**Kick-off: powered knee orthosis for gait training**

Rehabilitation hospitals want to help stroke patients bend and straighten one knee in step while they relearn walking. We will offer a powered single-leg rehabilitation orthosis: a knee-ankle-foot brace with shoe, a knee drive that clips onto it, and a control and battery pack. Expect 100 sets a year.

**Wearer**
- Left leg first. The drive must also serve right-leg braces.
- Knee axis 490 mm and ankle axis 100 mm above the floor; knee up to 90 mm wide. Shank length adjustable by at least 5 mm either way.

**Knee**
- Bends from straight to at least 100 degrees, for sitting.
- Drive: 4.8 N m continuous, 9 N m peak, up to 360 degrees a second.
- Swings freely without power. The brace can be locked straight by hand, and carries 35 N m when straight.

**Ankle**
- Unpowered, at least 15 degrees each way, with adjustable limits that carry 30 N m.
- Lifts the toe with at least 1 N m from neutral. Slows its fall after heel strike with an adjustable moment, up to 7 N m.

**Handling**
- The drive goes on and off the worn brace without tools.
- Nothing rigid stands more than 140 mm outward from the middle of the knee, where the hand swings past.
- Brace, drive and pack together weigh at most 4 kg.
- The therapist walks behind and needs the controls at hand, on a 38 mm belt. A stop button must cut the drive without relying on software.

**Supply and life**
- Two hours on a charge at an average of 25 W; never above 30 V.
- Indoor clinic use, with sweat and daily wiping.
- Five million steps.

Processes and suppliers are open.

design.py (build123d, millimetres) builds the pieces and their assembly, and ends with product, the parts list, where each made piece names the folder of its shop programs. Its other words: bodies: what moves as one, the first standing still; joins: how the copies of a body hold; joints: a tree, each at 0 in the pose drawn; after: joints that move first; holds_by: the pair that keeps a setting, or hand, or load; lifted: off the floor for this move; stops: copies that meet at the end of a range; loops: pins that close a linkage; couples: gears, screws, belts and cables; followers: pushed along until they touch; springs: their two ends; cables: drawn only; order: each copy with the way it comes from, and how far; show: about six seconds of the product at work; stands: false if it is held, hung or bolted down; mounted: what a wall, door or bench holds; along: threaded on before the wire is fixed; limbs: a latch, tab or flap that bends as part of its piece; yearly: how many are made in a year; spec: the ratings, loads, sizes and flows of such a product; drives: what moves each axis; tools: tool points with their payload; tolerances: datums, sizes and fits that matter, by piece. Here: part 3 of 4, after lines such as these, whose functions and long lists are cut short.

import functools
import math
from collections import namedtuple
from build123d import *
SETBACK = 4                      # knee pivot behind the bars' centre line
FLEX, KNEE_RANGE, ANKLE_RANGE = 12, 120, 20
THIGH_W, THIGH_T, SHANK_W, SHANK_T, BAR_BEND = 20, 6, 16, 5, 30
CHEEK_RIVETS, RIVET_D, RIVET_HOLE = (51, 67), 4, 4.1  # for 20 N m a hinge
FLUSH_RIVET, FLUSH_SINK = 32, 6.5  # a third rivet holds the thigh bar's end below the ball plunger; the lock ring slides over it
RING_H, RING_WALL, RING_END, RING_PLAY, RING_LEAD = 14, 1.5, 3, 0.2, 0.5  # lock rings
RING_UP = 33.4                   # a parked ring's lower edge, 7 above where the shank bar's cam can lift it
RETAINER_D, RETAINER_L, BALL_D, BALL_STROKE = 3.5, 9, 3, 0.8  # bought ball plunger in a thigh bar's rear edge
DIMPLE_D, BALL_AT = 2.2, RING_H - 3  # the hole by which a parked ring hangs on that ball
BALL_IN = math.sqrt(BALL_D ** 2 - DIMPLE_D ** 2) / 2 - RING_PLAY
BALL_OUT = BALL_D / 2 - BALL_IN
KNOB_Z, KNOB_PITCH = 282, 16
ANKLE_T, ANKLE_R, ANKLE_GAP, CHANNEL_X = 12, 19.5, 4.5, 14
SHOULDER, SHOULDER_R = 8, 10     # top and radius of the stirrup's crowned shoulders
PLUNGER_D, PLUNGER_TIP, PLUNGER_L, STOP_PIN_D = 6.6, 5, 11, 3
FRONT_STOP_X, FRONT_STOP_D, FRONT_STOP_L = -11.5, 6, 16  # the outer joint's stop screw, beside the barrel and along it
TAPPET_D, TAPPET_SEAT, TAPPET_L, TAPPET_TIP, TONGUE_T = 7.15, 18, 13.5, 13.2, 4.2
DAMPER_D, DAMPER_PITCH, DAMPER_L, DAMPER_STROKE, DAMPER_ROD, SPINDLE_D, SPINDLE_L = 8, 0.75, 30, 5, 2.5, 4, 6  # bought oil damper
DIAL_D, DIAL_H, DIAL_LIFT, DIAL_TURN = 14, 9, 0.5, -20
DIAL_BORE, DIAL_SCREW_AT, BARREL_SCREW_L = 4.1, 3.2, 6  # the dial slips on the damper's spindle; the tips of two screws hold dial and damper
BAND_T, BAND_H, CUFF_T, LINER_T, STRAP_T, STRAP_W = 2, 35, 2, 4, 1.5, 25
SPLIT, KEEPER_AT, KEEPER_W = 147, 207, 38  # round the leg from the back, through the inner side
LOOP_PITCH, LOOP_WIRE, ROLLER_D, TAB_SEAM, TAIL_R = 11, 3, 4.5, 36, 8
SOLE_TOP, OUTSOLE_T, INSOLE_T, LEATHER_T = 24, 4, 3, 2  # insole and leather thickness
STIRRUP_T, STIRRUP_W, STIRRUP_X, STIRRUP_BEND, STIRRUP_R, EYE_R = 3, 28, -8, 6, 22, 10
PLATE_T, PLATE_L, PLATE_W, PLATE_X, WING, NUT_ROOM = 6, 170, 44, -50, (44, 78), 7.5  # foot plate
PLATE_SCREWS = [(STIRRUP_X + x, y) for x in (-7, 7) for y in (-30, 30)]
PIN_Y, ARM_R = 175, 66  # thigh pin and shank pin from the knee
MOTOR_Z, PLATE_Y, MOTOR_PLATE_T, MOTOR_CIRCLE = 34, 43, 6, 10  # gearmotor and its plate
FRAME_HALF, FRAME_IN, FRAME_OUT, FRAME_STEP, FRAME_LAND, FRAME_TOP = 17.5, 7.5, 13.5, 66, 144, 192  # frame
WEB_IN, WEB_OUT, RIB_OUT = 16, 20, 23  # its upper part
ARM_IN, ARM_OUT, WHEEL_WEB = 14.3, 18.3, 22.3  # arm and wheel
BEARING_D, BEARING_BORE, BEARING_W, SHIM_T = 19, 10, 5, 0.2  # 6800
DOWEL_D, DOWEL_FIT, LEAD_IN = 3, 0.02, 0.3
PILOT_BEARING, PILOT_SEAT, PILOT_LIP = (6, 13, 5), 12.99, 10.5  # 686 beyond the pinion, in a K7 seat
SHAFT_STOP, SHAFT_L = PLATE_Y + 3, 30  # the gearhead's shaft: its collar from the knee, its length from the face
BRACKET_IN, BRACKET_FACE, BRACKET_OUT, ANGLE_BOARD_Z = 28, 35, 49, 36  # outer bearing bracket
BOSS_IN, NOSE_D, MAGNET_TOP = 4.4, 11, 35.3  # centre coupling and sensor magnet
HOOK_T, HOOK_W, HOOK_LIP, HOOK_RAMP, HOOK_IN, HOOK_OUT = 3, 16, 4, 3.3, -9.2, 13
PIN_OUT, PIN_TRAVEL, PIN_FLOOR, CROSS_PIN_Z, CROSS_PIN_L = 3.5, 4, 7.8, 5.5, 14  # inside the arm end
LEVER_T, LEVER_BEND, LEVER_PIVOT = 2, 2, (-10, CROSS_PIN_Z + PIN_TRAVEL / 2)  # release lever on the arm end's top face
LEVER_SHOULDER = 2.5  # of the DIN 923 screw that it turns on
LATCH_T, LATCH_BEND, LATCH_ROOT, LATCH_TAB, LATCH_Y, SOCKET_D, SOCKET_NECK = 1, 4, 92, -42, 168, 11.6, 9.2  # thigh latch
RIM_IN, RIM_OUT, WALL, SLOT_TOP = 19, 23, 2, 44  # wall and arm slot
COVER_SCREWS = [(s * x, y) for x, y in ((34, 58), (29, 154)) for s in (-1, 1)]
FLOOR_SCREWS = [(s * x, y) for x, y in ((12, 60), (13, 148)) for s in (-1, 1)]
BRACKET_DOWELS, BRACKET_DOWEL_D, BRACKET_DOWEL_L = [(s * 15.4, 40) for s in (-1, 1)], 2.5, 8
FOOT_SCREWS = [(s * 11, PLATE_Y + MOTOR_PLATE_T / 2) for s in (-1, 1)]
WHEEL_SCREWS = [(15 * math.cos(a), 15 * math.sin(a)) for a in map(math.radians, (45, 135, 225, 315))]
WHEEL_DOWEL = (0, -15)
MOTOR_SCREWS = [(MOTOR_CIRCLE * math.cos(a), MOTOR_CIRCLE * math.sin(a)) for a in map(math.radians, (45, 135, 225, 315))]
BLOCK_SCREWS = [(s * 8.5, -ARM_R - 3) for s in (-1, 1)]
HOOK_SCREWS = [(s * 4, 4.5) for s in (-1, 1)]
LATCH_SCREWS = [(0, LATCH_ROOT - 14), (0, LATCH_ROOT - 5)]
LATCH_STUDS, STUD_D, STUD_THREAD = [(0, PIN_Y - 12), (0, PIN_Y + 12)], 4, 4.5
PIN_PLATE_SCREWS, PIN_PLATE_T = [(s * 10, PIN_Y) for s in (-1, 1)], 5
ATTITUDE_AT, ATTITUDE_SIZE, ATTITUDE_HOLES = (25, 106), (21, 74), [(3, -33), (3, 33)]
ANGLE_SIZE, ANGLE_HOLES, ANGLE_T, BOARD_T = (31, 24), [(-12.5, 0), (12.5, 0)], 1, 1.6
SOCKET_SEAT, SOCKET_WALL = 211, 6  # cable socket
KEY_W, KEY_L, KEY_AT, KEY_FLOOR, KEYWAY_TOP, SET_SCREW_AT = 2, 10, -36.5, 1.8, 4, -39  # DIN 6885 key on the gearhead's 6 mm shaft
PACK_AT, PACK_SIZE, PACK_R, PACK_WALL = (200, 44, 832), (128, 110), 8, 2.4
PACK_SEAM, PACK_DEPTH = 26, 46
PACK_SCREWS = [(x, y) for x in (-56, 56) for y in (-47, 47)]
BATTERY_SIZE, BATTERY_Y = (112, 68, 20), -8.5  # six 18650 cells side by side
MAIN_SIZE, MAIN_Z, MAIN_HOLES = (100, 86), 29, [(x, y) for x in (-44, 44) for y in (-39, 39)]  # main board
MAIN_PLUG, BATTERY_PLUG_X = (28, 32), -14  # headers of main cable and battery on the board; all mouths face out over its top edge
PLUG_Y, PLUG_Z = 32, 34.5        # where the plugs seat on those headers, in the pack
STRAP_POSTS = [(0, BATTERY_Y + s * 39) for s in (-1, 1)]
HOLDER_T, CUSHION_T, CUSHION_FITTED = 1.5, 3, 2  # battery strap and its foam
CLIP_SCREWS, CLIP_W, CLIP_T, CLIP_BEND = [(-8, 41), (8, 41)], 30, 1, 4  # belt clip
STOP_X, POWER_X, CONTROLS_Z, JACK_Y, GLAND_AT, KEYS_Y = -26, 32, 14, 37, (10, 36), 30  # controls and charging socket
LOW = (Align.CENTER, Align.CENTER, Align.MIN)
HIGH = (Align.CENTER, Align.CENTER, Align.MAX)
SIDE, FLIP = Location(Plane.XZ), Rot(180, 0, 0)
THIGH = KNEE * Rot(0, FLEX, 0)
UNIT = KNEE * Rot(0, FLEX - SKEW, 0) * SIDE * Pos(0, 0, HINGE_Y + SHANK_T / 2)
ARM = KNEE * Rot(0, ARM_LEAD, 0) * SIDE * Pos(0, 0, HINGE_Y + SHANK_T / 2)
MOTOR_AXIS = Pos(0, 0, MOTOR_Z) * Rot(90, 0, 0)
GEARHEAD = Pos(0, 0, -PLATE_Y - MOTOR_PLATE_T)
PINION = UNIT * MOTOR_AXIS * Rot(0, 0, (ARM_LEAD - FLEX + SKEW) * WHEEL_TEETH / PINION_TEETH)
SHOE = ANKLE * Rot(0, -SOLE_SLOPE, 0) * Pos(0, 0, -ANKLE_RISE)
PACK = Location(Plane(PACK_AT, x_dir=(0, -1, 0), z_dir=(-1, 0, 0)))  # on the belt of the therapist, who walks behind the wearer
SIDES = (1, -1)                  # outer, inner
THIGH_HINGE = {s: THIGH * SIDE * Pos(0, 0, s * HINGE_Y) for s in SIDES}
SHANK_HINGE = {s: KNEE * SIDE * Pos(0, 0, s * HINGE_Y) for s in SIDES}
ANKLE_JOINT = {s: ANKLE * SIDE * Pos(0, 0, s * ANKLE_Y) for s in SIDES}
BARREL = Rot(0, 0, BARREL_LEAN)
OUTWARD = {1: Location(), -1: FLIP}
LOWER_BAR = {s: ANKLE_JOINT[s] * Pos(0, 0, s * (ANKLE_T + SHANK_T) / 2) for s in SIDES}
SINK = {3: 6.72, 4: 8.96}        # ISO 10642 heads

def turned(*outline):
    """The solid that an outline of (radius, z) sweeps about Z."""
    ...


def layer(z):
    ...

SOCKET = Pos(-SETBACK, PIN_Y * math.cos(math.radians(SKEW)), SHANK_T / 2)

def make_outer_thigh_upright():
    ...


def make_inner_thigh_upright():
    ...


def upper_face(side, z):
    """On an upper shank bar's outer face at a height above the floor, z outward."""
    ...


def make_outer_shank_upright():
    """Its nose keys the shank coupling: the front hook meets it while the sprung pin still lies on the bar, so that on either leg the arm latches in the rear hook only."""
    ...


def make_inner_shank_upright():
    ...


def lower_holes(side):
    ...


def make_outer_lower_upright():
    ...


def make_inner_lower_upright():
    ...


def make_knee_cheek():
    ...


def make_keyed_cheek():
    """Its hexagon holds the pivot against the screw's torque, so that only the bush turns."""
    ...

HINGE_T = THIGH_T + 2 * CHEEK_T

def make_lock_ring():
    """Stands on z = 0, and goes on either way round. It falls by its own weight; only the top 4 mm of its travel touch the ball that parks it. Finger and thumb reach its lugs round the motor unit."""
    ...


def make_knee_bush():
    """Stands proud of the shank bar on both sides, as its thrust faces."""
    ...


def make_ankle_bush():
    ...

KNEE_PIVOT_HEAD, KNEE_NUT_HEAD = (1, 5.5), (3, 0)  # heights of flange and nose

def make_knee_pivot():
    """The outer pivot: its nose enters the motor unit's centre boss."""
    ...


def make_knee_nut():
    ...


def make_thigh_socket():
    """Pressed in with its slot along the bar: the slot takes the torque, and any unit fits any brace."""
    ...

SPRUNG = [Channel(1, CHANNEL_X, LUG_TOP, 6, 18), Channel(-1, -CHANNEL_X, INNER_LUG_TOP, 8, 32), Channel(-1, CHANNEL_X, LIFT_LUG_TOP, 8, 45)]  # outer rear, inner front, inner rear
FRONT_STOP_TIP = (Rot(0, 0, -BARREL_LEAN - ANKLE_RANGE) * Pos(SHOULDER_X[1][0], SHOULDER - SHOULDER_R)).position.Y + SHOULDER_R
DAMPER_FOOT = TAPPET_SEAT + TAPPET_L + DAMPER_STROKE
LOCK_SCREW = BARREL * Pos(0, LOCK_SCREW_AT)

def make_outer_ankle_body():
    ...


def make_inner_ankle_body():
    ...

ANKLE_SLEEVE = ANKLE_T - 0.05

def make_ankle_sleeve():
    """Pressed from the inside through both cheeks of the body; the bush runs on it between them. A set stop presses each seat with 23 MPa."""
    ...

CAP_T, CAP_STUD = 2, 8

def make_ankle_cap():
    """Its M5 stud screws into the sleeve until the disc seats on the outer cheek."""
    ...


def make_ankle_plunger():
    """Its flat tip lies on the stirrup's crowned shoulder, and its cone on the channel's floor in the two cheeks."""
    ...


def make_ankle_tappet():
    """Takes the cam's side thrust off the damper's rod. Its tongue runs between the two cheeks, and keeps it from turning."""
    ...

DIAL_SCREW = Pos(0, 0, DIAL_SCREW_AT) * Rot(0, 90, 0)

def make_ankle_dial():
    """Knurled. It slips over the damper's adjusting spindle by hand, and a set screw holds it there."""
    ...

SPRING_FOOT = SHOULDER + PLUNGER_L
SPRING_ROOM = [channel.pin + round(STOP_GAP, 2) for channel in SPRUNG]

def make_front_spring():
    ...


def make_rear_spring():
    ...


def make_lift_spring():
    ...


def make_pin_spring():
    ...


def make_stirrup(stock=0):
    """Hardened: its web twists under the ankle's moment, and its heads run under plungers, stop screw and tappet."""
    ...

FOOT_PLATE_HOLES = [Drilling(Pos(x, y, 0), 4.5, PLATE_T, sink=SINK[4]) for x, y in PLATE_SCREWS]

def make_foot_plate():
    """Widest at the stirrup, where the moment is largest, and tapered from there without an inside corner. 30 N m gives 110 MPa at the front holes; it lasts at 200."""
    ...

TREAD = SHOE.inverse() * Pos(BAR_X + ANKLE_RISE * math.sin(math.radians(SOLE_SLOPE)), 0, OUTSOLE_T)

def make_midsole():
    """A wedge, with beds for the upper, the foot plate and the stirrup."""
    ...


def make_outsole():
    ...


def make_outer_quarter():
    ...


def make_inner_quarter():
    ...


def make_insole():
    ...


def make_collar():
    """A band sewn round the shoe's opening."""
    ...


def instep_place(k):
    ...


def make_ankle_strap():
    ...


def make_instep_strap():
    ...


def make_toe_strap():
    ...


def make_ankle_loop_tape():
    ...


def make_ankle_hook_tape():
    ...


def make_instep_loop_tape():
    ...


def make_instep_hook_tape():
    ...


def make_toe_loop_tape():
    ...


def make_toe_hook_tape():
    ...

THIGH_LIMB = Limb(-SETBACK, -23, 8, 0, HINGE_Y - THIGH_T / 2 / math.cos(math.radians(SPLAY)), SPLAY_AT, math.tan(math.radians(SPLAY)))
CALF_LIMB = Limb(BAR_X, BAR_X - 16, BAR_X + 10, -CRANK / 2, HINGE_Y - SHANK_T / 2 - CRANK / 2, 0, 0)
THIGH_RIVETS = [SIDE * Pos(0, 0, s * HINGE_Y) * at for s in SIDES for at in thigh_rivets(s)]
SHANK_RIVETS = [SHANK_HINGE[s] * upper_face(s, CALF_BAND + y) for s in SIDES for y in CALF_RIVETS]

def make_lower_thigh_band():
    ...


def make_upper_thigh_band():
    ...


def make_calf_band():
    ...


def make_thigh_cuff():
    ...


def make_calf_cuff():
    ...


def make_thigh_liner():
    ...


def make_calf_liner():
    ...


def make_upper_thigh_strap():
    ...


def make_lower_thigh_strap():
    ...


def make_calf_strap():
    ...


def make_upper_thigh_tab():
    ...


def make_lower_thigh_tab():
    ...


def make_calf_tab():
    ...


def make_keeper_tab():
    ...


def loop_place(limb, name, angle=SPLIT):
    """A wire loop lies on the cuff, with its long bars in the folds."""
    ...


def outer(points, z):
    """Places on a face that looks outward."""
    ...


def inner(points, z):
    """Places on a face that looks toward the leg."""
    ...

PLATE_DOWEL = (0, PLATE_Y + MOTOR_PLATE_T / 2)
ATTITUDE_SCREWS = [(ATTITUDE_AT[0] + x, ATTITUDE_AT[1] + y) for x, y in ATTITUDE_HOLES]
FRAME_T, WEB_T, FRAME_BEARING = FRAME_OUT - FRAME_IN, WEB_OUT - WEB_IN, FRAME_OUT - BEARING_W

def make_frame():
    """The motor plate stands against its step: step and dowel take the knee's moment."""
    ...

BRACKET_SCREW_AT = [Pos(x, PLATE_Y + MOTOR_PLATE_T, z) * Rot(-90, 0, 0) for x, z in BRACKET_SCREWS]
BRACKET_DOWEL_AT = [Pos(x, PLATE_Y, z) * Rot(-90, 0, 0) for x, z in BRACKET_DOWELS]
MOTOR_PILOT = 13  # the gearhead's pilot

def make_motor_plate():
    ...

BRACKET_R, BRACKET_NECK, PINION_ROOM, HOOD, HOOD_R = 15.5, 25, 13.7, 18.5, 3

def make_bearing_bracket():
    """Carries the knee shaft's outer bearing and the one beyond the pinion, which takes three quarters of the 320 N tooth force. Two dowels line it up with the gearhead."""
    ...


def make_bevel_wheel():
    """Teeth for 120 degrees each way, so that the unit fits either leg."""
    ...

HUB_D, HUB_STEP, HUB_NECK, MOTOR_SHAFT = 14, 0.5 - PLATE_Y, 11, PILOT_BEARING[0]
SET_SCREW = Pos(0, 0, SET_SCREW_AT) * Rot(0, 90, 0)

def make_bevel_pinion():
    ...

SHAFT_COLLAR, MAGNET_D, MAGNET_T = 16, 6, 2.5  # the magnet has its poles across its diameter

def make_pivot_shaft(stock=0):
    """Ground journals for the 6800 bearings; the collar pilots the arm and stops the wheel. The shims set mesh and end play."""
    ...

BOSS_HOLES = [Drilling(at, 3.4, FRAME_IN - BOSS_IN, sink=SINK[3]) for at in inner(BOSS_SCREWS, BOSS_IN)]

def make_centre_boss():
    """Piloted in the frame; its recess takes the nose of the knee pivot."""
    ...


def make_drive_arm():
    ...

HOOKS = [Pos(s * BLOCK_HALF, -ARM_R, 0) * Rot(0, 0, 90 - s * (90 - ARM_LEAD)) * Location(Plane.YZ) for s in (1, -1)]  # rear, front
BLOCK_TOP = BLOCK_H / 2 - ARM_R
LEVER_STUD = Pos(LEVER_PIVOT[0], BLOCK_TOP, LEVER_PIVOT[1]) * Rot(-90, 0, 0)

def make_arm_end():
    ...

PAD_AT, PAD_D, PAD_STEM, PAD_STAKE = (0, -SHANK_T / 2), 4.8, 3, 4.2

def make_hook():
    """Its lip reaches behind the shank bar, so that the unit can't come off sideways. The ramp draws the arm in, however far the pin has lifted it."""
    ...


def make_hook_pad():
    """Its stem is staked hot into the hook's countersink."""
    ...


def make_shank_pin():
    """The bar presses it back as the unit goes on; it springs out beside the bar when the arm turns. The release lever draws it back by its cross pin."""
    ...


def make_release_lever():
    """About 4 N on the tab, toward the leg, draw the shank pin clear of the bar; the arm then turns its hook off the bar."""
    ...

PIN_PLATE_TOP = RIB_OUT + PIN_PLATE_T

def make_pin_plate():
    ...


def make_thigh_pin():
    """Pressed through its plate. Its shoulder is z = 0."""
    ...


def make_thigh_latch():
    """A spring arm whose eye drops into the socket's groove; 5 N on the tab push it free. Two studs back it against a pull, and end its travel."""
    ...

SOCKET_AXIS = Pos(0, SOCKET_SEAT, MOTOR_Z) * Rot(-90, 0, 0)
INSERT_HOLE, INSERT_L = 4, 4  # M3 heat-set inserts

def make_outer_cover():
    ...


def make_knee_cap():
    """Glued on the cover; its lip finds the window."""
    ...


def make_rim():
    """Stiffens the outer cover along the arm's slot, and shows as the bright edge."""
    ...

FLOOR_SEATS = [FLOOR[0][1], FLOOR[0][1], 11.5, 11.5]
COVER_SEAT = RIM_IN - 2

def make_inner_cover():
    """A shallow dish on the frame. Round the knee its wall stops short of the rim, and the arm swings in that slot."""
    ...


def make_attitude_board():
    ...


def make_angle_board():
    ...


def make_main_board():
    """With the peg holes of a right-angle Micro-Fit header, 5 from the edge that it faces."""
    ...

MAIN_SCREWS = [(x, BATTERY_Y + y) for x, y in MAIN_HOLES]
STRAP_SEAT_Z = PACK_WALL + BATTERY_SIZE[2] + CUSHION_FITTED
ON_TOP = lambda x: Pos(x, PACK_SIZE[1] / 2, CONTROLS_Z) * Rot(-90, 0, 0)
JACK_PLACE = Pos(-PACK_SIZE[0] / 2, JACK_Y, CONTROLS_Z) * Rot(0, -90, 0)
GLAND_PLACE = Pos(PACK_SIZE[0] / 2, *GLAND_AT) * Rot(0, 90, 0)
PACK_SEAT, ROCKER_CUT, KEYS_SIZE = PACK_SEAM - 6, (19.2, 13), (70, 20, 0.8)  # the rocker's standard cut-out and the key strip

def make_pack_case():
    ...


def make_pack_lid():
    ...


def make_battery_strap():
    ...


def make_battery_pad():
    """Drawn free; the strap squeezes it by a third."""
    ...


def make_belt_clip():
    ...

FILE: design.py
# ================================================================ bought parts
def screw(head, d, length, key, deep):
    """A hexagon socket screw: head is its outline from the shank up to the axis."""
    with BuildPart() as part:
        add(turned((0, -length), (0.38 * d, -length), (d / 2, 0.12 * d - length), *head))
        with BuildSketch(layer(head[-1][1])):
            RegularPolygon(key / 2, 6, major_radius=False)
        extrude(amount=-deep, mode=Mode.SUBTRACT)
    return part.part


def cap_screw(d, length):
    """ISO 4762."""
    r, key = {2: (1.9, 1.5), 2.5: (2.25, 2), 3: (2.75, 2.5), 4: (3.5, 3)}[d]
    return screw([(d / 2, 0), (r, 0), (r, 0.9 * d), (r - 0.08 * d, d), (0, d)], d, length, key, 0.55 * d)


def button_screw(d, length):
    """ISO 7380."""
    r, key = {3: (2.85, 2), 5: (4.75, 3)}[d]
    return screw([(d / 2, 0), (r, 0), (r, 0.08 * d), (0.8 * r, 0.33 * d), (0.45 * r, 0.55 * d), (0, 0.55 * d)], d, length, key, 0.35 * d)


def sunk_screw(d, length):
    """ISO 10642."""
    return screw([(d / 2, (d - SINK[d]) / 2), (SINK[d] / 2, 0), (0, 0)], d, length, {3: 2, 4: 2.5}[d], 0.44 * d)


def set_screw(d, length):
    """ISO 4026."""
    return screw([(d / 2, 0), (0, 0)], d, length, d / 2, min(d, length) / 2)


def rivet(grip):
    with BuildPart() as part:
        with BuildSketch(Plane.XZ):
            with BuildLine():
                RadiusArc((0, 2.4), (3.5, 0), 3.75)
                Polyline((3.5, 0), (RIVET_D / 2, 0), (RIVET_D / 2, -grip), (3.5, -grip))
                RadiusArc((3.5, -grip), (0, -grip - 2.4), 3.75)
                Line((0, -grip - 2.4), (0, 2.4))
            make_face()
        revolve(axis=Axis.Z)
    return part.part


def make_flush_rivet():
    """DIN 7341, as set: both ends are upset into the cheeks' countersinks, and dressed flush."""
    r, head = RIVET_D / 2, FLUSH_SINK / 2
    return turned((0, -HINGE_T), (head, -HINGE_T), (r, head - r - HINGE_T), (r, r - head), (head, 0), (0, 0))


def rod(d, length, edge=0.2):
    with BuildPart() as part:
        Cylinder(d / 2, length, align=LOW)
        chamfer(part.edges().filter_by(GeomType.CIRCLE), edge)
    return part.part


def tube(bore, d, low, high):
    return turned((bore / 2, low), (d / 2, low), (d / 2, high), (bore / 2, high))


def nut(bore, across_flats, height):
    with BuildPart() as part:
        with BuildSketch():
            RegularPolygon(across_flats / 2, 6, major_radius=False)
            Circle(bore / 2, mode=Mode.SUBTRACT)
        extrude(amount=-height)
    return part.part


def make_lock_nut():
    """ISO 10511 M4."""
    with BuildPart() as part:
        with BuildSketch():
            RegularPolygon(3.5, 6, major_radius=False)
        extrude(amount=3.2)
        Cylinder(3.3, 5, align=LOW)
        Hole(2)
    return part.part


def ring_nut(bore, d, height):
    """Turned by a tube spanner in its two notches."""
    with BuildPart() as part:
        add(tube(bore, d, -height, 0))
        with Locations((0, 0, -height)):
            Box(d + 1, 1.5, 1, align=LOW, mode=Mode.SUBTRACT)
    return part.part


def shoulder_screw(length):
    """DIN 923 M3; its shoulder stands on z = 0."""
    shoulder = length + 0.1
    with BuildPart() as part:
        add(turned((0, -STUD_THREAD), (1.1, -STUD_THREAD), (1.5, 0.4 - STUD_THREAD), (1.5, 0), (STUD_D / 2, 0), (STUD_D / 2, shoulder), (3.5, shoulder), (3.5, shoulder + 1.8), (0, shoulder + 1.8)))
        with Locations((0, 0, shoulder + 1.8)):
            Box(0.8, 8, 0.9, align=HIGH, mode=Mode.SUBTRACT)
    return part.part


MOTOR_TAPS = 5


def make_gearmotor():
    """Gearhead, motor and sensor cap in line; the face has a 13 mm pilot and four M3 holes on a 20 mm circle."""
    with BuildPart() as part:
        add(turned((3.05, 2), (MOTOR_PILOT / 2 - 0.02, 2), (MOTOR_PILOT / 2 - 0.02, 0), (13, 0), (13, -40), (12.5, -40), (12.5, -93), (10, -93), (10, -103), (3.5, -103), (3.5, -102), (0, -102), (0, -12.1), (3.05, -12.1)))
        with Locations(*MOTOR_SCREWS):
            Cylinder(1.5, MOTOR_TAPS, align=HIGH, mode=Mode.SUBTRACT)
    return part.part


def make_gearmotor_shaft():
    with BuildPart() as part:
        add(rod(MOTOR_SHAFT - 0.02, SHAFT_L + 12, 0.4).moved(Pos(0, 0, -12)))
        add(tube(MOTOR_SHAFT - 1, 9, 2.1, PLATE_Y + MOTOR_PLATE_T - SHAFT_STOP))
        add(make_key().moved(GEARHEAD.inverse()), mode=Mode.SUBTRACT)
    return part.part


def make_key():
    """In the pinion's place."""
    with BuildPart() as part:
        with BuildSketch(Plane.YZ.offset(KEY_FLOOR)):
            with Locations((0, KEY_AT)):
                SlotOverall(KEY_L, KEY_W, rotation=90)
        extrude(amount=KEY_W)
    return part.part


def make_ankle_damper():
    """Stands on z = 0, threaded from end to end, with its adjusting spindle on top."""
    r, top, bore = DAMPER_D / 2, DAMPER_L + SPINDLE_L, DAMPER_ROD / 2 + 0.02
    return turned((bore, 0), (r - 0.5, 0), (r, 0.5), (r, DAMPER_L), (SPINDLE_D / 2, DAMPER_L), (SPINDLE_D / 2, top - 0.3), (SPINDLE_D / 2 - 0.3, top), (0, top), (0, 3 * DAMPER_STROKE), (bore, 3 * DAMPER_STROKE))


def make_knob():
    with BuildPart() as part:
        add(turned((0, -10), (1.5, -10), (2, -9.5), (2, 0), (4.5, 0), (4.5, 3), (7, 3), (7, 9), (6, 10), (0, 10)))
        with Locations((0, 0, 7)), PolarLocations(7.3, 12):
            Cylinder(0.8, 10, mode=Mode.SUBTRACT)
    return part.part


def make_ball_plunger():
    """Smooth, for pressing into a reamed hole; its nose is z = 0, and lies flush in the bar's edge."""
    r, bore, floor = (RETAINER_D + DOWEL_FIT) / 2, BALL_D / 2 + 0.02, -BALL_D - 0.1
    return turned((0, -RETAINER_L), (r - 0.2, -RETAINER_L), (r, 0.2 - RETAINER_L), (r, 0), (bore, 0), (bore, floor), (0, floor))


def make_plunger_ball():
    with BuildPart() as part:
        Sphere(BALL_D / 2)
    return part.part


def wire_loop(inside):
    with BuildPart() as part:
        with BuildSketch(mode=Mode.PRIVATE) as frame:
            RectangleRounded(LOOP_PITCH, inside + LOOP_WIRE, 2.4)
        with BuildSketch(Plane.XZ):
            with Locations((LOOP_PITCH / 2, 0)):
                Circle(LOOP_WIRE / 2)
        sweep(path=frame.wire())
    return part.part


def make_keeper_loop():
    """With a roller on its free bar."""
    with BuildPart() as part:
        add(wire_loop(KEEPER_W + 2))
        with BuildSketch(Plane.XZ):
            with Locations((LOOP_PITCH / 2, 0)):
                Circle(ROLLER_D / 2)
        extrude(amount=KEEPER_W / 2 - 1, both=True)
    return part.part


def make_socket():
    """Push-pull panel socket, M12 x 1; its flange stands on z = 0."""
    return turned((0, -13), (6, -13), (6, 0), (7.5, 0), (7.5, 1.4), (7, 2), (4.5, 2), (4.5, -8), (0, -8))


def make_plug():
    return turned((0, -8), (4.5, -8), (4.5, 2), (6, 2), (6, 10), (6.5, 10.5), (6.5, 24), (6, 24.5), (6, 32), (5, 35), (0, 35))


def make_plug_boot():
    return turned((2.75, 35), (5, 35), (4.6, 42), (3.4, 56), (2.75, 56))


def make_battery():
    with BuildPart() as part:
        Box(*BATTERY_SIZE, align=LOW)
        fillet(part.edges().filter_by(Axis.Y), 8)
    return part.part


def make_stop_button():
    return turned((0, -22), (7, -22), (7, -9), (8, -9), (8, 0), (10, 0), (10, 3), (6, 3), (6, 8), (12, 8), (12, 12), (9, 15), (0, 16))


def make_power_switch():
    with BuildPart() as part:
        Box(21, 15, 2, align=LOW)
        Box(15, 10, 4.5, align=LOW)
        Box(*ROCKER_CUT, 16, align=HIGH)
    return part.part


def make_charge_jack():
    return turned((0, -11), (4, -11), (4, 0), (5.5, 0), (5.5, 2), (2.8, 2), (2.8, -8), (0, -8))


def make_elbow_gland():
    """M10 x 1; the cable leaves along -y, under a clamping cap."""
    with BuildPart() as part:
        Cylinder(5, 7, align=HIGH)
        Box(17, 22, 15, align=LOW)
        fillet(part.edges().filter_by(Axis.Z).filter_by(GeomType.LINE).filter_by(lambda e: e.length > 14), 4)
        with Locations(Pos(0, -11, 8) * Rot(90, 0, 0)):
            Cone(6.5, 4.5, 12, align=LOW)
        with Locations(Pos(0, 3, 8) * Rot(90, 0, 0)):
            Cylinder(2.8, 27, align=LOW, mode=Mode.SUBTRACT)
        with Locations((0, 0, 11)):
            Cylinder(3, 20, align=HIGH, mode=Mode.SUBTRACT)
    return part.part


def make_key_strip():
    with BuildPart() as part:
        Box(*KEYS_SIZE, align=LOW)
        with GridLocations(17, 0, 4, 1):
            Cylinder(5.5, KEYS_SIZE[2] + 0.5, align=LOW)
    return part.part


# ================================================================ assembly
UP = Rot(-90, 0, 0)              # a piece's z along its place's y
RINGS = {s: THIGH_HINGE[s] * Pos(-SETBACK, RING_UP, 0) * UP for s in SIDES}
DETENTS = {s: RINGS[s] * Pos(THIGH_W / 2, 0, BALL_AT) * Rot(0, 90, 0) for s in SIDES}
CHANNELS = [ANKLE_JOINT[channel.side] * Pos(channel.x, 0, 0) * UP for channel in SPRUNG]
DAMPER = ANKLE_JOINT[1] * BARREL * UP
DIAL = DAMPER * Pos(0, 0, DAMPER_FOOT + DAMPER_L + DIAL_LIFT) * Rot(0, 0, DIAL_TURN)
SPRING_SCREWS = [at * Pos(0, 0, SPRING_FOOT + room + channel.screw) for at, room, channel in zip(CHANNELS, SPRING_ROOM, SPRUNG)]
BEARINGS = [UNIT * Pos(0, 0, z) for z in (FRAME_BEARING, BRACKET_IN)]
PILOT_BEARING_AT = MOTOR_AXIS * Pos(0, 0, -BRACKET_NECK)
GLAND = PACK * GLAND_PLACE * Rot(0, 0, -50)

if __name__ == "__main__":
    cheek, lock_ring, ball_plunger, knee_bush, ankle_bush = make_knee_cheek(), make_lock_ring(), make_ball_plunger(), make_knee_bush(), make_ankle_bush()
    keyed_cheek, sleeve, ankle_cap, plunger, knob = make_keyed_cheek(), make_ankle_sleeve(), make_ankle_cap(), make_ankle_plunger(), make_knob()
    hook, pad, loop, stop_pin, bracket_dowel = make_hook(), make_hook_pad(), wire_loop(30), rod(STOP_PIN_D, SPRUNG[1].pin, 0.3), rod(BRACKET_DOWEL_D, BRACKET_DOWEL_L, 0.25)
    inner_ring, outer_ring, shim = tube(BEARING_BORE, 12.9, 0, BEARING_W), tube(13, BEARING_D, 0, BEARING_W), tube(BEARING_BORE + 0.1, 13, 0, SHIM_T)
    insert, flush_rivet, hinge_rivet, thigh_rivet, calf_rivet = tube(3, INSERT_HOLE, -INSERT_L, 0), make_flush_rivet(), rivet(HINGE_T), rivet(THIGH_T + BAND_T), rivet(SHANK_T + BAND_T)
    sunk8, sunk10, sunk12, sunk_m4 = sunk_screw(3, 8), sunk_screw(3, 10), sunk_screw(3, 12), sunk_screw(4, 16)
    ball, lock_nut, latch_stud, cap_m4, barrel_screw = make_plunger_ball(), make_lock_nut(), shoulder_screw(LATCH_T), cap_screw(4, 10), button_screw(3, BARREL_SCREW_L)
    button5, button6, button8, button10, pivot_screw = button_screw(3, 5), button_screw(3, 6), button_screw(3, 8), button_screw(3, 10), button_screw(5, 8)
    cap_m2, cap_m25, cap10, cap12, grub = cap_screw(2, 5), cap_screw(2.5, 6), cap_screw(3, 10), cap_screw(3, 12), set_screw(8, SPRUNG[1].screw)

    assembly = Compound(children=[
        THIGH_HINGE[1] * make_outer_thigh_upright(),  # Outer thigh upright-1
        THIGH_HINGE[-1] * make_inner_thigh_upright(),  # Inner thigh upright-1
        *[THIGH_HINGE[s] * Pos(0, 0, THIGH_T / 2) * keyed_cheek for s in SIDES],  # Keyed cheek
        *[THIGH_HINGE[s] * Pos(0, 0, -HINGE_T / 2) * cheek for s in SIDES],  # Knee cheek
        *[THIGH_HINGE[s] * Pos(-SETBACK, y, HINGE_T / 2) * hinge_rivet for s in SIDES for y in CHEEK_RIVETS],  # Cheek rivet
        *[THIGH_HINGE[s] * Pos(-SETBACK, FLUSH_RIVET, HINGE_T / 2) * flush_rivet for s in SIDES],  # Flush rivet
        *[RINGS[s] * lock_ring for s in SIDES],  # Lock ring
        *[DETENTS[s] * ball_plunger for s in SIDES],  # Ball plunger
        *[DETENTS[s] * Pos(0, 0, -BALL_IN) * ball for s in SIDES],  # Plunger ball
        THIGH_HINGE[1] * Pos(0, 0, HINGE_T / 2) * make_knee_pivot(),  # Knee pivot-1
        THIGH_HINGE[-1] * Pos(0, 0, HINGE_T / 2) * make_knee_nut(),  # Knee nut-1
        *[THIGH_HINGE[s] * Pos(0, 0, -HINGE_T / 2) * FLIP * pivot_screw for s in SIDES],  # Pivot screw
        THIGH_HINGE[1] * SOCKET * make_thigh_socket(),  # Thigh socket-1
        THIGH * make_lower_thigh_band(),  # Lower thigh band-1
        THIGH * make_upper_thigh_band(),  # Upper thigh band-1
        *[THIGH * at * thigh_rivet for at in THIGH_RIVETS],  # Thigh band rivet
        THIGH * make_thigh_cuff(),  # Thigh cuff-1
        THIGH * make_thigh_liner(),  # Thigh liner-1
        THIGH * make_upper_thigh_strap(),  # Upper thigh strap-1
        THIGH * make_lower_thigh_strap(),  # Lower thigh strap-1
        THIGH * make_upper_thigh_tab(),  # Upper thigh tab-1
        THIGH * make_lower_thigh_tab(),  # Lower thigh tab-1
        THIGH * make_keeper_tab(),  # Keeper tab-1
        THIGH * loop_place(THIGH_LIMB, "keeper_tab", KEEPER_AT) * make_keeper_loop(),  # Keeper loop-1
        THIGH * loop_place(THIGH_LIMB, "upper_thigh_tab") * loop,  # Strap loop-1
        THIGH * loop_place(THIGH_LIMB, "lower_thigh_tab") * loop,  # Strap loop-2
        loop_place(CALF_LIMB, "calf_tab") * loop,  # Strap loop-3
        SHANK_HINGE[1] * make_outer_shank_upright(),  # Outer shank upright-1
        SHANK_HINGE[-1] * make_inner_shank_upright(),  # Inner shank upright-1
        *[SHANK_HINGE[s] * knee_bush for s in SIDES],  # Knee bush
        LOWER_BAR[1] * make_outer_lower_upright(),  # Outer lower upright-1
        LOWER_BAR[-1] * make_inner_lower_upright(),  # Inner lower upright-1
        *[SHANK_HINGE[s] * upper_face(s, KNOB_Z - k * KNOB_PITCH) * knob for s in SIDES for k in (0, 2)],  # Knob
        *[SHANK_HINGE[s] * upper_face(s, KNOB_Z - KNOB_PITCH) * cap_m4 for s in SIDES],  # Shank screw
        Location() * make_calf_band(),  # Calf band-1
        *[at * calf_rivet for at in SHANK_RIVETS],  # Calf band rivet
        Location() * make_calf_cuff(),  # Calf cuff-1
        Location() * make_calf_liner(),  # Calf liner-1
        Location() * make_calf_strap(),  # Calf strap-1
        Location() * make_calf_tab(),  # Calf tab-1
        ANKLE_JOINT[1] * make_outer_ankle_body(),  # Outer ankle body-1
        ANKLE_JOINT[-1] * make_inner_ankle_body(),  # Inner ankle body-1
        *[LOWER_BAR[s] * hole.at * sunk_m4 for s in SIDES for hole in lower_holes(s)[:2]],  # Ankle screw
        *[ANKLE_JOINT[s] * OUTWARD[-s] * Pos(0, 0, ANKLE_T / 2) * sleeve for s in SIDES],  # Ankle sleeve
        *[ANKLE_JOINT[s] * OUTWARD[s] * Pos(0, 0, ANKLE_T / 2) * ankle_cap for s in SIDES],  # Ankle cap
        *[at * Pos(0, 0, SHOULDER) * plunger for at in CHANNELS],  # Ankle plunger
        CHANNELS[0] * Pos(0, 0, SPRING_FOOT) * make_rear_spring(),  # Rear spring-1
        CHANNELS[1] * Pos(0, 0, SPRING_FOOT) * make_front_spring(),  # Front spring-1
        CHANNELS[2] * Pos(0, 0, SPRING_FOOT) * make_lift_spring(),  # Lift spring-1
        CHANNELS[0] * Pos(0, 0, SPRING_FOOT) * rod(STOP_PIN_D, SPRUNG[0].pin, 0.3),  # Short stop pin-1
        CHANNELS[1] * Pos(0, 0, SPRING_FOOT) * stop_pin,  # Stop pin-1
        CHANNELS[2] * Pos(0, 0, SPRING_FOOT) * rod(STOP_PIN_D, SPRUNG[2].pin, 0.3),  # Long stop pin-1
        SPRING_SCREWS[0] * set_screw(8, SPRUNG[0].screw),  # Short spring screw-1
        *[at * grub for at in SPRING_SCREWS[1:]],  # Spring screw
        DAMPER * Pos(FRONT_STOP_X, 0, FRONT_STOP_TIP + FRONT_STOP_L) * set_screw(FRONT_STOP_D, FRONT_STOP_L),  # Stop screw-1
        DAMPER * Pos(0, 0, TAPPET_SEAT) * make_ankle_tappet(),  # Ankle tappet-1
        DAMPER * Pos(0, 0, DAMPER_FOOT) * make_ankle_damper(),  # Ankle damper-1
        DAMPER * Pos(0, 0, DAMPER_FOOT - DAMPER_STROKE) * rod(DAMPER_ROD, 2.8 * DAMPER_STROKE),  # Damper rod-1
        DIAL * make_ankle_dial(),  # Ankle dial-1
        DIAL * DIAL_SCREW * Pos(0, 0, SPINDLE_D / 2 + BARREL_SCREW_L) * barrel_screw,  # Dial screw-1
        ANKLE_JOINT[1] * LOCK_SCREW * Pos(0, 0, DAMPER_D / 2 + BARREL_SCREW_L) * barrel_screw,  # Damper screw-1
        SHOE * make_stirrup(),  # Stirrup-1
        *[ANKLE_JOINT[s] * ankle_bush for s in SIDES],  # Ankle bush
        SHOE * make_foot_plate(),  # Foot plate-1
        *[SHOE * hole.at * sunk_m4 for hole in FOOT_PLATE_HOLES],  # Foot plate screw
        *[SHOE * at * lock_nut for at in inner(PLATE_SCREWS, -PLATE_T - STIRRUP_T)],  # Foot plate nut
        SHOE * make_midsole(),  # Midsole-1
        SHOE * TREAD * make_outsole(),  # Outsole-1
        SHOE * Pos(0, 0, LEATHER_T) * make_insole(),  # Insole-1
        SHOE * make_outer_quarter(),  # Outer quarter-1
        SHOE * make_inner_quarter(),  # Inner quarter-1
        SHOE * make_collar(),  # Collar-1
        SHOE * instep_place(0) * make_ankle_strap(),  # Ankle strap-1
        SHOE * instep_place(1) * make_instep_strap(),  # Instep strap-1
        SHOE * instep_place(2) * make_toe_strap(),  # Toe strap-1
        SHOE * instep_place(0) * make_ankle_loop_tape(),  # Ankle loop tape-1
        SHOE * instep_place(0) * make_ankle_hook_tape(),  # Ankle hook tape-1
        SHOE * instep_place(1) * make_instep_loop_tape(),  # Instep loop tape-1
        SHOE * instep_place(1) * make_instep_hook_tape(),  # Instep hook tape-1
        SHOE * instep_place(2) * make_toe_loop_tape(),  # Toe loop tape-1
        SHOE * instep_place(2) * make_toe_hook_tape(),  # Toe hook tape-1
        UNIT * make_frame(),  # Frame-1
        UNIT * make_centre_boss(),  # Centre boss-1
        *[UNIT * hole.at * sunk8 for hole in BOSS_HOLES],  # Boss screw
        *[at * outer_ring for at in BEARINGS],  # Bearing outer ring
        *[at * inner_ring for at in BEARINGS],  # Bearing inner ring
        *[UNIT * Pos(0, 0, z) * shim for z in (FRAME_OUT, BRACKET_IN - SHIM_T)],  # Shim
        ARM * make_pivot_shaft(),  # Pivot shaft-1
        ARM * Pos(0, 0, MAGNET_TOP - MAGNET_T) * rod(MAGNET_D, MAGNET_T),  # Magnet-1
        ARM * Pos(0, 0, MOTOR_Z) * make_bevel_wheel(),  # Bevel wheel-1
        ARM * make_drive_arm(),  # Drive arm-1
        *[ARM * at * sunk8 for at in outer(WHEEL_SCREWS, WHEEL_WEB)],  # Wheel screw
        ARM * Pos(*WHEEL_DOWEL, ARM_IN) * rod(DOWEL_D, 8, 0.3),  # Wheel dowel-1
        ARM * make_arm_end(),  # Arm end-1
        *[ARM * at * sunk10 for at in outer(BLOCK_SCREWS, ARM_OUT)],  # Arm screw
        *[ARM * at * hook for at in HOOKS],  # Hook
        *[ARM * at * Pos(*PAD_AT, 0) * pad for at in HOOKS],  # Hook pad
        *[ARM * at * face * sunk8 for at in HOOKS for face in outer(HOOK_SCREWS, HOOK_T)],  # Hook screw

        ARM * Pos(0, -ARM_R, 0) * make_shank_pin(),  # Shank pin-1
        ARM * Pos(0, BLOCK_TOP + LEVER_T + 0.5 - CROSS_PIN_L, CROSS_PIN_Z) * UP * rod(DOWEL_D, CROSS_PIN_L, 0.3),  # Cross pin-1
        ARM * make_release_lever(),  # Release lever-1
        ARM * LEVER_STUD * shoulder_screw(LEVER_SHOULDER),  # Lever stud-1
        ARM * Pos(0, -ARM_R, PIN_FLOOR) * make_pin_spring(),  # Pin spring-1
        UNIT * MOTOR_AXIS * GEARHEAD * make_motor_plate(),  # Motor plate-1
        UNIT * MOTOR_AXIS * GEARHEAD * make_gearmotor(),  # Gearmotor-1
        PINION * GEARHEAD * make_gearmotor_shaft(),  # Gearmotor shaft-1
        *[UNIT * MOTOR_AXIS * GEARHEAD * at * sunk10 for at in outer(MOTOR_SCREWS, MOTOR_PLATE_T)],  # Motor screw
        PINION * make_bevel_pinion(),  # Bevel pinion-1
        PINION * make_key(),  # Key-1
        PINION * Pos(0, 0, -SHAFT_STOP) * tube(MOTOR_SHAFT + 0.1, 12, 0, SHIM_T),  # Pinion shim-1
        PINION * SET_SCREW * Pos(0, 0, KEY_FLOOR + KEY_W + 3) * set_screw(3, 3),  # Pinion screw-1
        *[UNIT * at * sunk12 for at in inner(FOOT_SCREWS, FRAME_IN)],  # Motor plate screw
        UNIT * Pos(*PLATE_DOWEL, FRAME_OUT - 5.5) * rod(DOWEL_D, 10, 0.3),  # Plate dowel-1
        UNIT * make_bearing_bracket(),  # Bearing bracket-1
        *[UNIT * at * cap12 for at in BRACKET_SCREW_AT],  # Bracket screw
        *[UNIT * at * Pos(0, 0, -BRACKET_DOWEL_L / 2) * bracket_dowel for at in BRACKET_DOWEL_AT],  # Bracket dowel
        UNIT * PILOT_BEARING_AT * tube(8.3, PILOT_BEARING[1], 0, PILOT_BEARING[2]),  # Pinion bearing outer ring-1
        UNIT * PILOT_BEARING_AT * tube(PILOT_BEARING[0], 8.2, 0, PILOT_BEARING[2]),  # Pinion bearing inner ring-1
        UNIT * Pos(0, 0, ANGLE_BOARD_Z) * make_angle_board(),  # Angle board-1
        *[UNIT * at * cap_m2 for at in outer(ANGLE_HOLES, ANGLE_BOARD_Z + ANGLE_T)],  # Angle board screw
        UNIT * Pos(*ATTITUDE_AT, RIB_OUT) * make_attitude_board(),  # Attitude board-1
        *[UNIT * at * cap_m25 for at in outer(ATTITUDE_SCREWS, RIB_OUT + BOARD_T)],  # Attitude board screw
        UNIT * make_pin_plate(),  # Pin plate-1
        UNIT * Pos(0, PIN_Y, PIN_PLATE_TOP) * make_thigh_pin(),  # Thigh pin-1
        *[UNIT * at * button10 for at in outer(PIN_PLATE_SCREWS, PIN_PLATE_TOP)],  # Pin plate screw
        UNIT * make_thigh_latch(),  # Thigh latch-1
        *[UNIT * at * button5 for at in inner(LATCH_SCREWS, WEB_IN - LATCH_T)],  # Latch screw
        *[UNIT * at * latch_stud for at in inner(LATCH_STUDS, WEB_IN)],  # Latch stud
        UNIT * make_inner_cover(),  # Inner cover-1
        *[UNIT * at * button8 for at in inner(FLOOR_SCREWS[:2], FLOOR_SEATS[0])],  # Lower cover screw
        *[UNIT * at * button10 for at in inner(FLOOR_SCREWS[2:], FLOOR_SEATS[2])],  # Upper cover screw
        UNIT * make_rim(),  # Rim-1
        UNIT * make_outer_cover(),  # Outer cover-1
        UNIT * make_knee_cap(),  # Knee cap-1
        *[UNIT * at * insert for at in inner(COVER_SCREWS, RIM_OUT)],  # Cover insert
        *[UNIT * at * cap10 for at in inner(COVER_SCREWS, COVER_SEAT)],  # Cover screw
        UNIT * SOCKET_AXIS * make_socket(),  # Cable socket-1
        UNIT * SOCKET_AXIS * Pos(0, 0, -SOCKET_WALL) * ring_nut(12, 14, 3.5),  # Socket nut-1
        UNIT * SOCKET_AXIS * make_plug(),  # Cable plug-1
        UNIT * SOCKET_AXIS * make_plug_boot(),  # Plug boot-1
        PACK * make_pack_case(),  # Pack case-1
        PACK * make_pack_lid(),  # Pack lid-1
        *[PACK * at * insert for at in outer(MAIN_SCREWS, MAIN_Z) + outer(STRAP_POSTS, STRAP_SEAT_Z) + inner(CLIP_SCREWS, 0)],  # Case insert
        *[PACK * at * insert for at in inner(PACK_SCREWS, PACK_SEAM)],  # Lid insert
        *[PACK * at * cap10 for at in inner(PACK_SCREWS, PACK_SEAT)],  # Pack screw
        PACK * Pos(0, BATTERY_Y, PACK_WALL) * make_battery(),  # Battery-1
        PACK * make_battery_strap(),  # Battery strap-1
        PACK * Pos(0, BATTERY_Y, STRAP_SEAT_Z) * make_battery_pad(),  # Battery pad-1
        *[PACK * at * button6 for at in outer(STRAP_POSTS, STRAP_SEAT_Z + HOLDER_T)],  # Battery strap screw
        PACK * Pos(0, BATTERY_Y, MAIN_Z) * make_main_board(),  # Main board-1
        *[PACK * at * button6 for at in outer(MAIN_SCREWS, MAIN_Z + BOARD_T)],  # Main board screw
        PACK * make_belt_clip(),  # Belt clip-1
        *[PACK * at * button5 for at in inner(CLIP_SCREWS, -CLIP_T)],  # Clip screw
        PACK * ON_TOP(STOP_X) * make_stop_button(),  # Stop button-1
        PACK * ON_TOP(STOP_X) * Pos(0, 0, -PACK_WALL) * nut(16, 18, 3),  # Stop button nut-1
        PACK * ON_TOP(POWER_X) * make_power_switch(),  # Power switch-1
        PACK * JACK_PLACE * make_charge_jack(),  # Charge jack-1
        PACK * JACK_PLACE * Pos(0, 0, -PACK_WALL) * nut(8, 10, 2),  # Jack nut-1
        GLAND * make_elbow_gland(),  # Cable gland-1
        PACK * GLAND_PLACE * Pos(0, 0, -PACK_WALL) * nut(10, 12, 3),  # Gland nut-1
        PACK * Pos(0, KEYS_Y, PACK_DEPTH - 0.6) * make_key_strip(),  # Key strip-1
    ])


# ================================================================ product
def spot(place, x=0, y=0, z=0):
    return [round(v, 3) for v in (place * Pos(x, y, z)).position]


def way(place, x=0, y=0, z=0):
    return [round(v, 6) + 0.0 for v in ((place * Pos(x, y, z)).position - place.position).normalized()]


def copies(name, count, first=1):
    return [f"{name}-{k}" for k in range(first, first + count)]


def made(material, finish, *names, **more):
    return {name: {"folder": name.lower().replace(" ", "_"), "material": material, "finish": finish, **more} for name in names}


def bought(what, *names, **more):
    return {name: {"bought": what, **more} for name in names}


def thread(male, d, pitch, start, end, x=0, y=0):
    return {"male": male, "d": d, "pitch": pitch, "from": [x, y, start], "to": [x, y, end]}


def put(names, direction=None, travel=20, **more):
    step = {"put": [names] if isinstance(names, str) else names, **more}
    return {**step, "from": direction, "travel": travel} if direction else step


def group(name, *steps):
    return {"group": name, "steps": list(steps)}


def lead(body, place, d, finish, *points):
    """A cable through points of one place; each is (x, y, z), (direction)."""
    return {"d": d, "finish": finish, "through": [[body, spot(place, *p), way(place, *along)] for p, along in points]}


OUT, IN, ABOVE, BELOW, AHEAD = [0, -1, 0], [0, 1, 0], [0, 0, 1], [0, 0, -1], [-1, 0, 0]
OUTSIDE = {1: OUT, -1: IN}
DOWN_THIGH, UP_UNIT, DOWN_UNIT = way(THIGH, z=-1), way(UNIT, y=1), way(UNIT, y=-1)
PACK_FRONT, PACK_BACK, SHOE_UP = way(PACK, z=1), way(PACK, z=-1), way(SHOE, z=1)
NAME = {1: "Outer", -1: "Inner"}
PLUNGERS = ["outer rear plunger", "inner front plunger", "inner rear plunger"]
ANKLE_SPRINGS = ["Rear spring-1", "Front spring-1", "Lift spring-1"]
STOP_PINS = ["Short stop pin-1", "Stop pin-1", "Long stop pin-1"]
ANKLE_ADJUSTERS = ["Short spring screw-1", "Spring screw-1", "Spring screw-2"]
SHOE_STRAPS = ["Ankle", "Instep", "Toe"]
OIL_DAMPER = "adjustable oil damper M8 x 0.75, stroke 5, up to 670 N, with return spring"
GEARMOTOR = "brushless gear motor 26 mm, 24 V 40 W, 7000 rpm, 60 mNm, with Hall sensors and 35:1 planetary gearhead, shaft 6 x 30 with collar"
CONNECTOR = "push-pull connector, 10 poles 4 A and screen, M12 panel socket and plug"
DETENT = "smooth spring ball plunger 3.5 x 9, stroke 0.8, 6 to 14 N"
STOP_BUTTON, JACK, ELBOW = "latching stop button 16 mm, one break contact 36 V 5 A", "charging socket 5.5 x 2.1, 30 V 3 A, M8", "elbow cable gland M10"
STRAIGHT, BENT = -FLEX, KNEE_RANGE - FLEX
UP_ARM = way(ARM, y=1)


def hinge_steps(side):
    """One side's thigh bar, lock ring, cheeks and shank bar. The ring is pushed up the bar while the flush rivet is set and dressed."""
    k, out = (1 if side > 0 else 2), OUTSIDE[side]
    ball_in = {f"Plunger ball-{k}": spot(Rot(0, FLEX, 0), x=-BALL_OUT)}
    return [group(f"{NAME[side]} shank bar", put(f"{NAME[side]} shank upright-1"), put(f"Knee bush-{k}", out)),
            group(f"{NAME[side]} side", put(f"{NAME[side]} thigh upright-1"), *[put("Thigh socket-1", OUT)] * (side > 0), put([f"Ball plunger-{k}", f"Plunger ball-{k}"], way(THIGH, x=1)),
                  put(f"Lock ring-{k}", DOWN_THIGH, 40, aside=ball_in), put(f"Keyed cheek-{k}", DOWN_THIGH, 90), put(f"Knee cheek-{k}", DOWN_THIGH, 90),
                  put(f"Flush rivet-{k}", out, aside={**ball_in, f"Lock ring-{k}": spot(Rot(0, FLEX, 0), z=RING_H)}), put(copies("Cheek rivet", 2, 2 * k - 1), out),
                  put(f"@{NAME[side]} shank bar", BELOW, 50), put("Knee pivot-1" if side > 0 else "Knee nut-1", OUT), put(f"Pivot screw-{k}", IN))]


def ankle_steps(side):
    k, out = (1 if side > 0 else 2), OUTSIDE[side]
    channels, along = [n for n, channel in enumerate(SPRUNG) if channel.side == side], way(DAMPER, z=1)
    damper = [put("Stop screw-1", along), put("Ankle tappet-1", along, 60), put(["Ankle damper-1", "Damper rod-1"], along, 40), put("Damper screw-1", OUT),
              put("Ankle dial-1", along), put("Dial screw-1", way(DIAL, x=1))] * (side > 0)
    return group(f"{NAME[side]} ankle", put(f"{NAME[side]} ankle body-1"), *[put([names[n] for n in channels], ABOVE, 70) for names in (copies("Ankle plunger", 3), ANKLE_SPRINGS, STOP_PINS, ANKLE_ADJUSTERS)],
                 *damper, put(f"{NAME[side]} lower upright-1", out), put(copies("Ankle screw", 2, 2 * k - 1), out))


# Supply: 21.6 V (25.2 full) from the battery and its protection board, through the power switch to the main board's 5 A fuse.
#   Drive rail: 21.6 V, 3.4 A peak, through the stop button's break contact to three half bridges and their clamp diode; main cable, attitude board, motor lead to the gearmotor.
#   The bridges run in block commutation, so the motor's current always passes the shunt in U or V. Each gives 0.2 V/A to the controller, and a comparator shuts the bridges off at 3.4 A either way.
#   Logic rail: 3.3 V, 0.5 A from the step-down converter; radio controller, key strip (its tail), and by the main cable the Hall sensors (motor lead; filtered on the main board)
#   and the attitude board. That reads its inertial chip and the angle sensor (angle lead), and sends both by RS-485. There is no brake and no fan. The charging socket goes to the battery's protection board.
# The main cable is screened, and wired pin to pin; the screen passes the push-pull connector by its shell.
MAIN_CABLE = ["U", "V", "W", "GND", "LINK_A", "LINK_B", "HALL1", "HALL2", "HALL3", "GND", "+3V3", "GND"]  # from pin 1 of both 12-way plugs; pin 4 is the screen, and 12 shares the core of 10
CABLES = [
    {"d": 5.5, "finish": "black rubber", "through": [
        ["thigh", spot(UNIT * SOCKET_AXIS, z=35), UP_UNIT], ["thigh", spot(UNIT * SOCKET_AXIS, z=58), UP_UNIT], ["thigh", [88, -96, 783], [1, 0.05, 0.65]], ["thigh", [130, -90, 790], [1, 0.15, -0.1]],
        ["thigh", [174, -80, 745], [0.35, 0.1, -1]], ["thigh", [175, -76, 680], [-0.25, 0, -1]], ["thigh", [137, -80, 636], [-1, -0.2, 0]], ["thigh", [86, -98, 692], [-0.35, -0.2, 1]],
        ["thigh", [72, -110, 752], [0, 0.15, 1]], ["thigh", [94, -74, 793], [0.5, 0.8, 0.4]], ["thigh", spot(GLAND, y=-29, z=8), way(GLAND, y=1)], ["thigh", spot(GLAND, y=-4, z=8), way(GLAND, y=1)]]},
    lead("thigh", UNIT, 3.5, "black rubber", ((0, SOCKET_SEAT - 13, MOTOR_Z), (0, -1, 0)), ((14, 176, 40), (0.7, -1, 0.3)), ((20, 150, 45), (0, -1, 0)), ((21, 128, 25), (0, 0, -1))),
    lead("thigh", UNIT, 3, "black rubber", ((0, 152, MOTOR_Z + 6), (0, 1, 0)), ((6, 166, 49), (1, 0, 0.3)), ((15, 148, 50), (0, -1, 0)), ((19, 116, 46), (0.1, -1, -0.2)), ((21, 100, 25), (0, 0, -1))),
    lead("thigh", UNIT, 2, "black rubber", ((0, 6, ANGLE_BOARD_Z + ANGLE_T), (0, 0, 1)), ((12, 8, 44), (1, 0, 0)), ((23, 22, 40), (0.1, 1, -0.1)), ((23, 62, 37), (0, 1, 0)), ((21, 80, 25), (0, 0, -1))),
    lead("thigh", PACK, 4, "black rubber", ((PACK_SIZE[0] / 2 + 6, *GLAND_AT), (-1, 0, 0)), ((PACK_SIZE[0] / 2 - 7, *GLAND_AT), (-1, 0, 0)), ((45, 5, 38), (-1, -0.5, 0.1)), ((26, 2, 39), (-1, 0.2, 0)),
         ((8, 20, 39), (-0.3, 1, 0)), ((5, 38, 38), (0, 1, 0)), ((17, 50, 36), (1, 0, -0.1)), ((MAIN_PLUG[0], 39, PLUG_Z), (0, -1, 0)), ((MAIN_PLUG[0], PLUG_Y, PLUG_Z), (0, -1, 0))),  # the main cable's loose cores lie in a loop, so that the lid lifts off
    lead("thigh", PACK, 2, "red rubber", ((14, BATTERY_Y + 34, 12), (0, 1, 0)), ((20, 32, 12), (1, 0, 0)), ((POWER_X - 4, 39, CONTROLS_Z), (0, 1, 0))),
    lead("thigh", PACK, 2, "red rubber", ((POWER_X + 4, 39, CONTROLS_Z), (0, -1, 0)), ((35, 31, 20), (-0.3, 0, 1)), ((26, 39, 25), (-1, 0.7, 0)), ((2, 50, 27), (-1, 0, 0.3)), ((-9, 47, 34), (-0.7, -1, 0.3)),
         ((BATTERY_PLUG_X + 2, PLUG_Y, PLUG_Z), (0, -1, 0))),
    lead("thigh", PACK, 2, "black rubber", ((8, BATTERY_Y + 34, 17), (0, 1, 0.2)), ((3, 42, 22), (-0.7, 1, 0.3)), ((-8, 48, 28), (-1, 0, 0.8)), ((-15, 43, 34), (-0.3, -1, 0.2)), ((BATTERY_PLUG_X - 2, PLUG_Y, PLUG_Z), (0, -1, 0))),
    *[lead("thigh", PACK, 2, "red rubber", ((STOP_X + 2 * s, 33, CONTROLS_Z + 3), (0.5 * s, -1, 0.2)), ((STOP_X + 10 * s, 29, 20), (s, 0, 0.5)), ((STOP_X + 16 * s, 40, 26), (0, 1, 0.3)),
           ((STOP_X + 9 * s, 50, 31), (-s, 0, 0.5)), ((STOP_X + 2 * s, PLUG_Y, PLUG_Z), (0, -1, 0))) for s in SIDES],
    lead("thigh", PACK, 2, "black rubber", ((-53, JACK_Y, CONTROLS_Z), (1, 0, 0)), ((-44, 33, 12), (0.5, -1, -0.2)), ((-42, BATTERY_Y + 34, 16), (0, -1, 0.3))),
    lead("thigh", PACK, 0.4, "clear", ((0, KEYS_Y, PACK_DEPTH - 0.6), (0, 0, -1)), ((0, 38, 41), (0, 1, 0)), ((0, 48, 36), (0, 0, -1)), ((0, 34, MAIN_Z + BOARD_T + 1), (0, -1, 0))),
]

product = {
    "name": "Clip-on knee drive on a long leg brace",
    "yearly": 100,
    "pieces": {
        **made("aluminium 6061-T6", "silver anodised aluminium", "Outer thigh upright", "Inner thigh upright", "Outer shank upright", "Inner shank upright", "Outer lower upright", "Inner lower upright",
               "Frame", "Motor plate", "Bearing bracket", "Pin plate"),
        **made("aluminium 6061-T6", "polished aluminium", "Rim"),
        **made("aluminium 7075-T6", "silver anodised aluminium", "Foot plate"),
        **made("aluminium 5052-H32", "silver anodised aluminium", "Lower thigh band", "Upper thigh band", "Calf band", "Battery strap"),
        **made("aluminium 7075-T6", "black anodised", "Outer ankle body", "Inner ankle body", "Ankle dial", "Drive arm", "Arm end"),
        **made("stainless steel 304", "stainless steel", "Release lever"),
        **made("stainless steel 420", "stainless steel", "Knee cheek", "Keyed cheek", "Stirrup", "Ankle plunger", "Ankle tappet"),
        **made("stainless spring steel 301", "stainless steel", "Thigh latch", "Belt clip"),
        **made("stainless steel 303", "stainless steel", "Lock ring", "Thigh socket", "Centre boss", "Pivot shaft", "Hook", "Shank pin", "Thigh pin"),
        **made("stainless steel 303", "stainless steel", "Knee pivot", threads=[thread(False, 5, 0.8, -HINGE_T, max(KNEE_PIVOT_HEAD))]),
        **made("stainless steel 303", "stainless steel", "Knee nut", threads=[thread(False, 5, 0.8, -HINGE_T, max(KNEE_NUT_HEAD))]),
        **made("stainless steel 303", "stainless steel", "Ankle sleeve", threads=[thread(False, 5, 0.8, -ANKLE_SLEEVE, 1)]),
        **made("aluminium 7075-T6", "black anodised", "Ankle cap", threads=[thread(True, 5, 0.8, -2, -CAP_STUD)]),
        **made("phosphor bronze", "bronze", "Knee bush", "Ankle bush"),
        **made("alloy steel 42CrMo4", "blackened steel", "Bevel wheel", "Bevel pinion"),
        **made("spring steel", "steel", "Front spring", "Rear spring", "Lift spring", "Pin spring"),
        **made("acetal (POM)", "white plastic", "Hook pad", set=True),
        **made("PA12", "#2b2928 paint", "Outer cover", "Inner cover"),
        **made("PA12", "gloss black paint", "Knee cap"),
        **made("PA12", "#33363b paint", "Pack case", "Pack lid"),
        **made("leather", "#2c2d2e leather", "Thigh cuff", "Calf cuff", "Outer quarter", "Inner quarter"),
        **made("leather", "#39373b leather", "Ankle strap", "Instep strap", "Toe strap", "Collar"),
        **made("fabric", "#3a3838 fabric", "Upper thigh strap", "Lower thigh strap", "Calf strap", "Upper thigh tab", "Lower thigh tab", "Calf tab", "Keeper tab"),
        **made("fabric", "black fabric", *[f"{name} {pile} tape" for name in SHOE_STRAPS for pile in ("loop", "hook")]),
        **made("foam", "#232320 foam", "Thigh liner", "Calf liner", "Insole", "Midsole", "Battery pad"),
        **made("rubber", "black rubber", "Outsole"),
        **made("FR4", "green", "Main board", "Attitude board", "Angle board"),
        **bought("RIVET 4x10", "Cheek rivet", material="stainless steel"), **bought("RIVET 4x8", "Thigh band rivet"), **bought("RIVET 4x7", "Calf band rivet"),
        **bought("rivet pin DIN 7341 A 4 x 14", "Flush rivet", material="stainless steel", finish="stainless steel", grams=1.2, set=True),
        **bought("ISO7380 M5x8", "Pivot screw"), **bought("ISO10642 M4x16", "Ankle screw", "Foot plate screw", material="stainless steel", finish="stainless steel"),
        **bought("ISO10511 M4", "Foot plate nut"), **bought("ISO4026 M8x8", "Spring screw"), **bought("ISO4026 M8x6", "Short spring screw", finish="zinc steel"),
        **bought("ISO4026 M6x16", "Stop screw"),  # like the spring screws, class 45H with a flat point
        **bought("hardened dowel pin DIN 6325 3 x 32, 60 HRC", "Stop pin", material="bearing steel 100Cr6", finish="steel", grams=1.8),
        **bought("hardened dowel pin DIN 6325 3 x 45, 60 HRC", "Long stop pin", material="bearing steel 100Cr6", finish="steel", grams=2.5),
        **bought("hardened dowel pin DIN 6325 3 x 18, 60 HRC", "Short stop pin", material="bearing steel 100Cr6", finish="steel", grams=1),
        **bought("ISO2338 3x14", "Cross pin"), **bought("ISO2338 2.5x8", "Bracket dowel"),
        **bought("ISO4762 M4x10", "Shank screw", material="stainless steel", finish="stainless steel"), **bought("ISO7380 M3x6", "Damper screw", "Dial screw", material="stainless steel", finish="stainless steel"),
        **bought(OIL_DAMPER, "Ankle damper", material="steel", finish="blackened steel", grams=10, threads=[thread(True, DAMPER_D, DAMPER_PITCH, DAMPER_L, 0)]),
        **bought(OIL_DAMPER, "Damper rod", material="steel", finish="steel", grams=0.6),
        **bought("ISO10642 M3x8", "Boss screw", "Wheel screw", "Hook screw"), **bought("ISO10642 M3x10", "Motor screw"), **bought("ISO10642 M3x10", "Arm screw", finish="blackened steel"),
        **bought("ISO10642 M3x12", "Motor plate screw"), **bought("ISO4762 M3x12", "Bracket screw"), **bought("ISO4762 M3x10", "Cover screw", "Pack screw"),
        **bought("ISO4762 M2x5", "Angle board screw"), **bought("ISO4762 M2.5x6", "Attitude board screw"), **bought("ISO7380 M3x5", "Clip screw", "Latch screw"),
        **bought("ISO7380 M3x6", "Battery strap screw", "Main board screw"), **bought("ISO7380 M3x8", "Lower cover screw"), **bought("ISO7380 M3x10", "Upper cover screw", "Pin plate screw"),
        **bought("shoulder screw DIN 923 M3 x 2.5", "Lever stud", material="stainless steel", finish="stainless steel", grams=0.9, threads=[thread(True, 3, 0.5, 0, -STUD_THREAD)]),
        **bought("shoulder screw DIN 923 M3 x 1", "Latch stud", material="stainless steel", finish="stainless steel", grams=0.8, threads=[thread(True, 3, 0.5, 0, -STUD_THREAD)]),
        **bought("INSERT M3x4", "Cover insert", "Case insert", "Lid insert"),
        **bought("ISO2338 3x8", "Wheel dowel"), **bought("ISO2338 3x10", "Plate dowel"), **bought("ISO4026 M3x3", "Pinion screw"),
        **bought("parallel key DIN 6885 A 2 x 2 x 10", "Key", material="steel", finish="steel", grams=0.3),
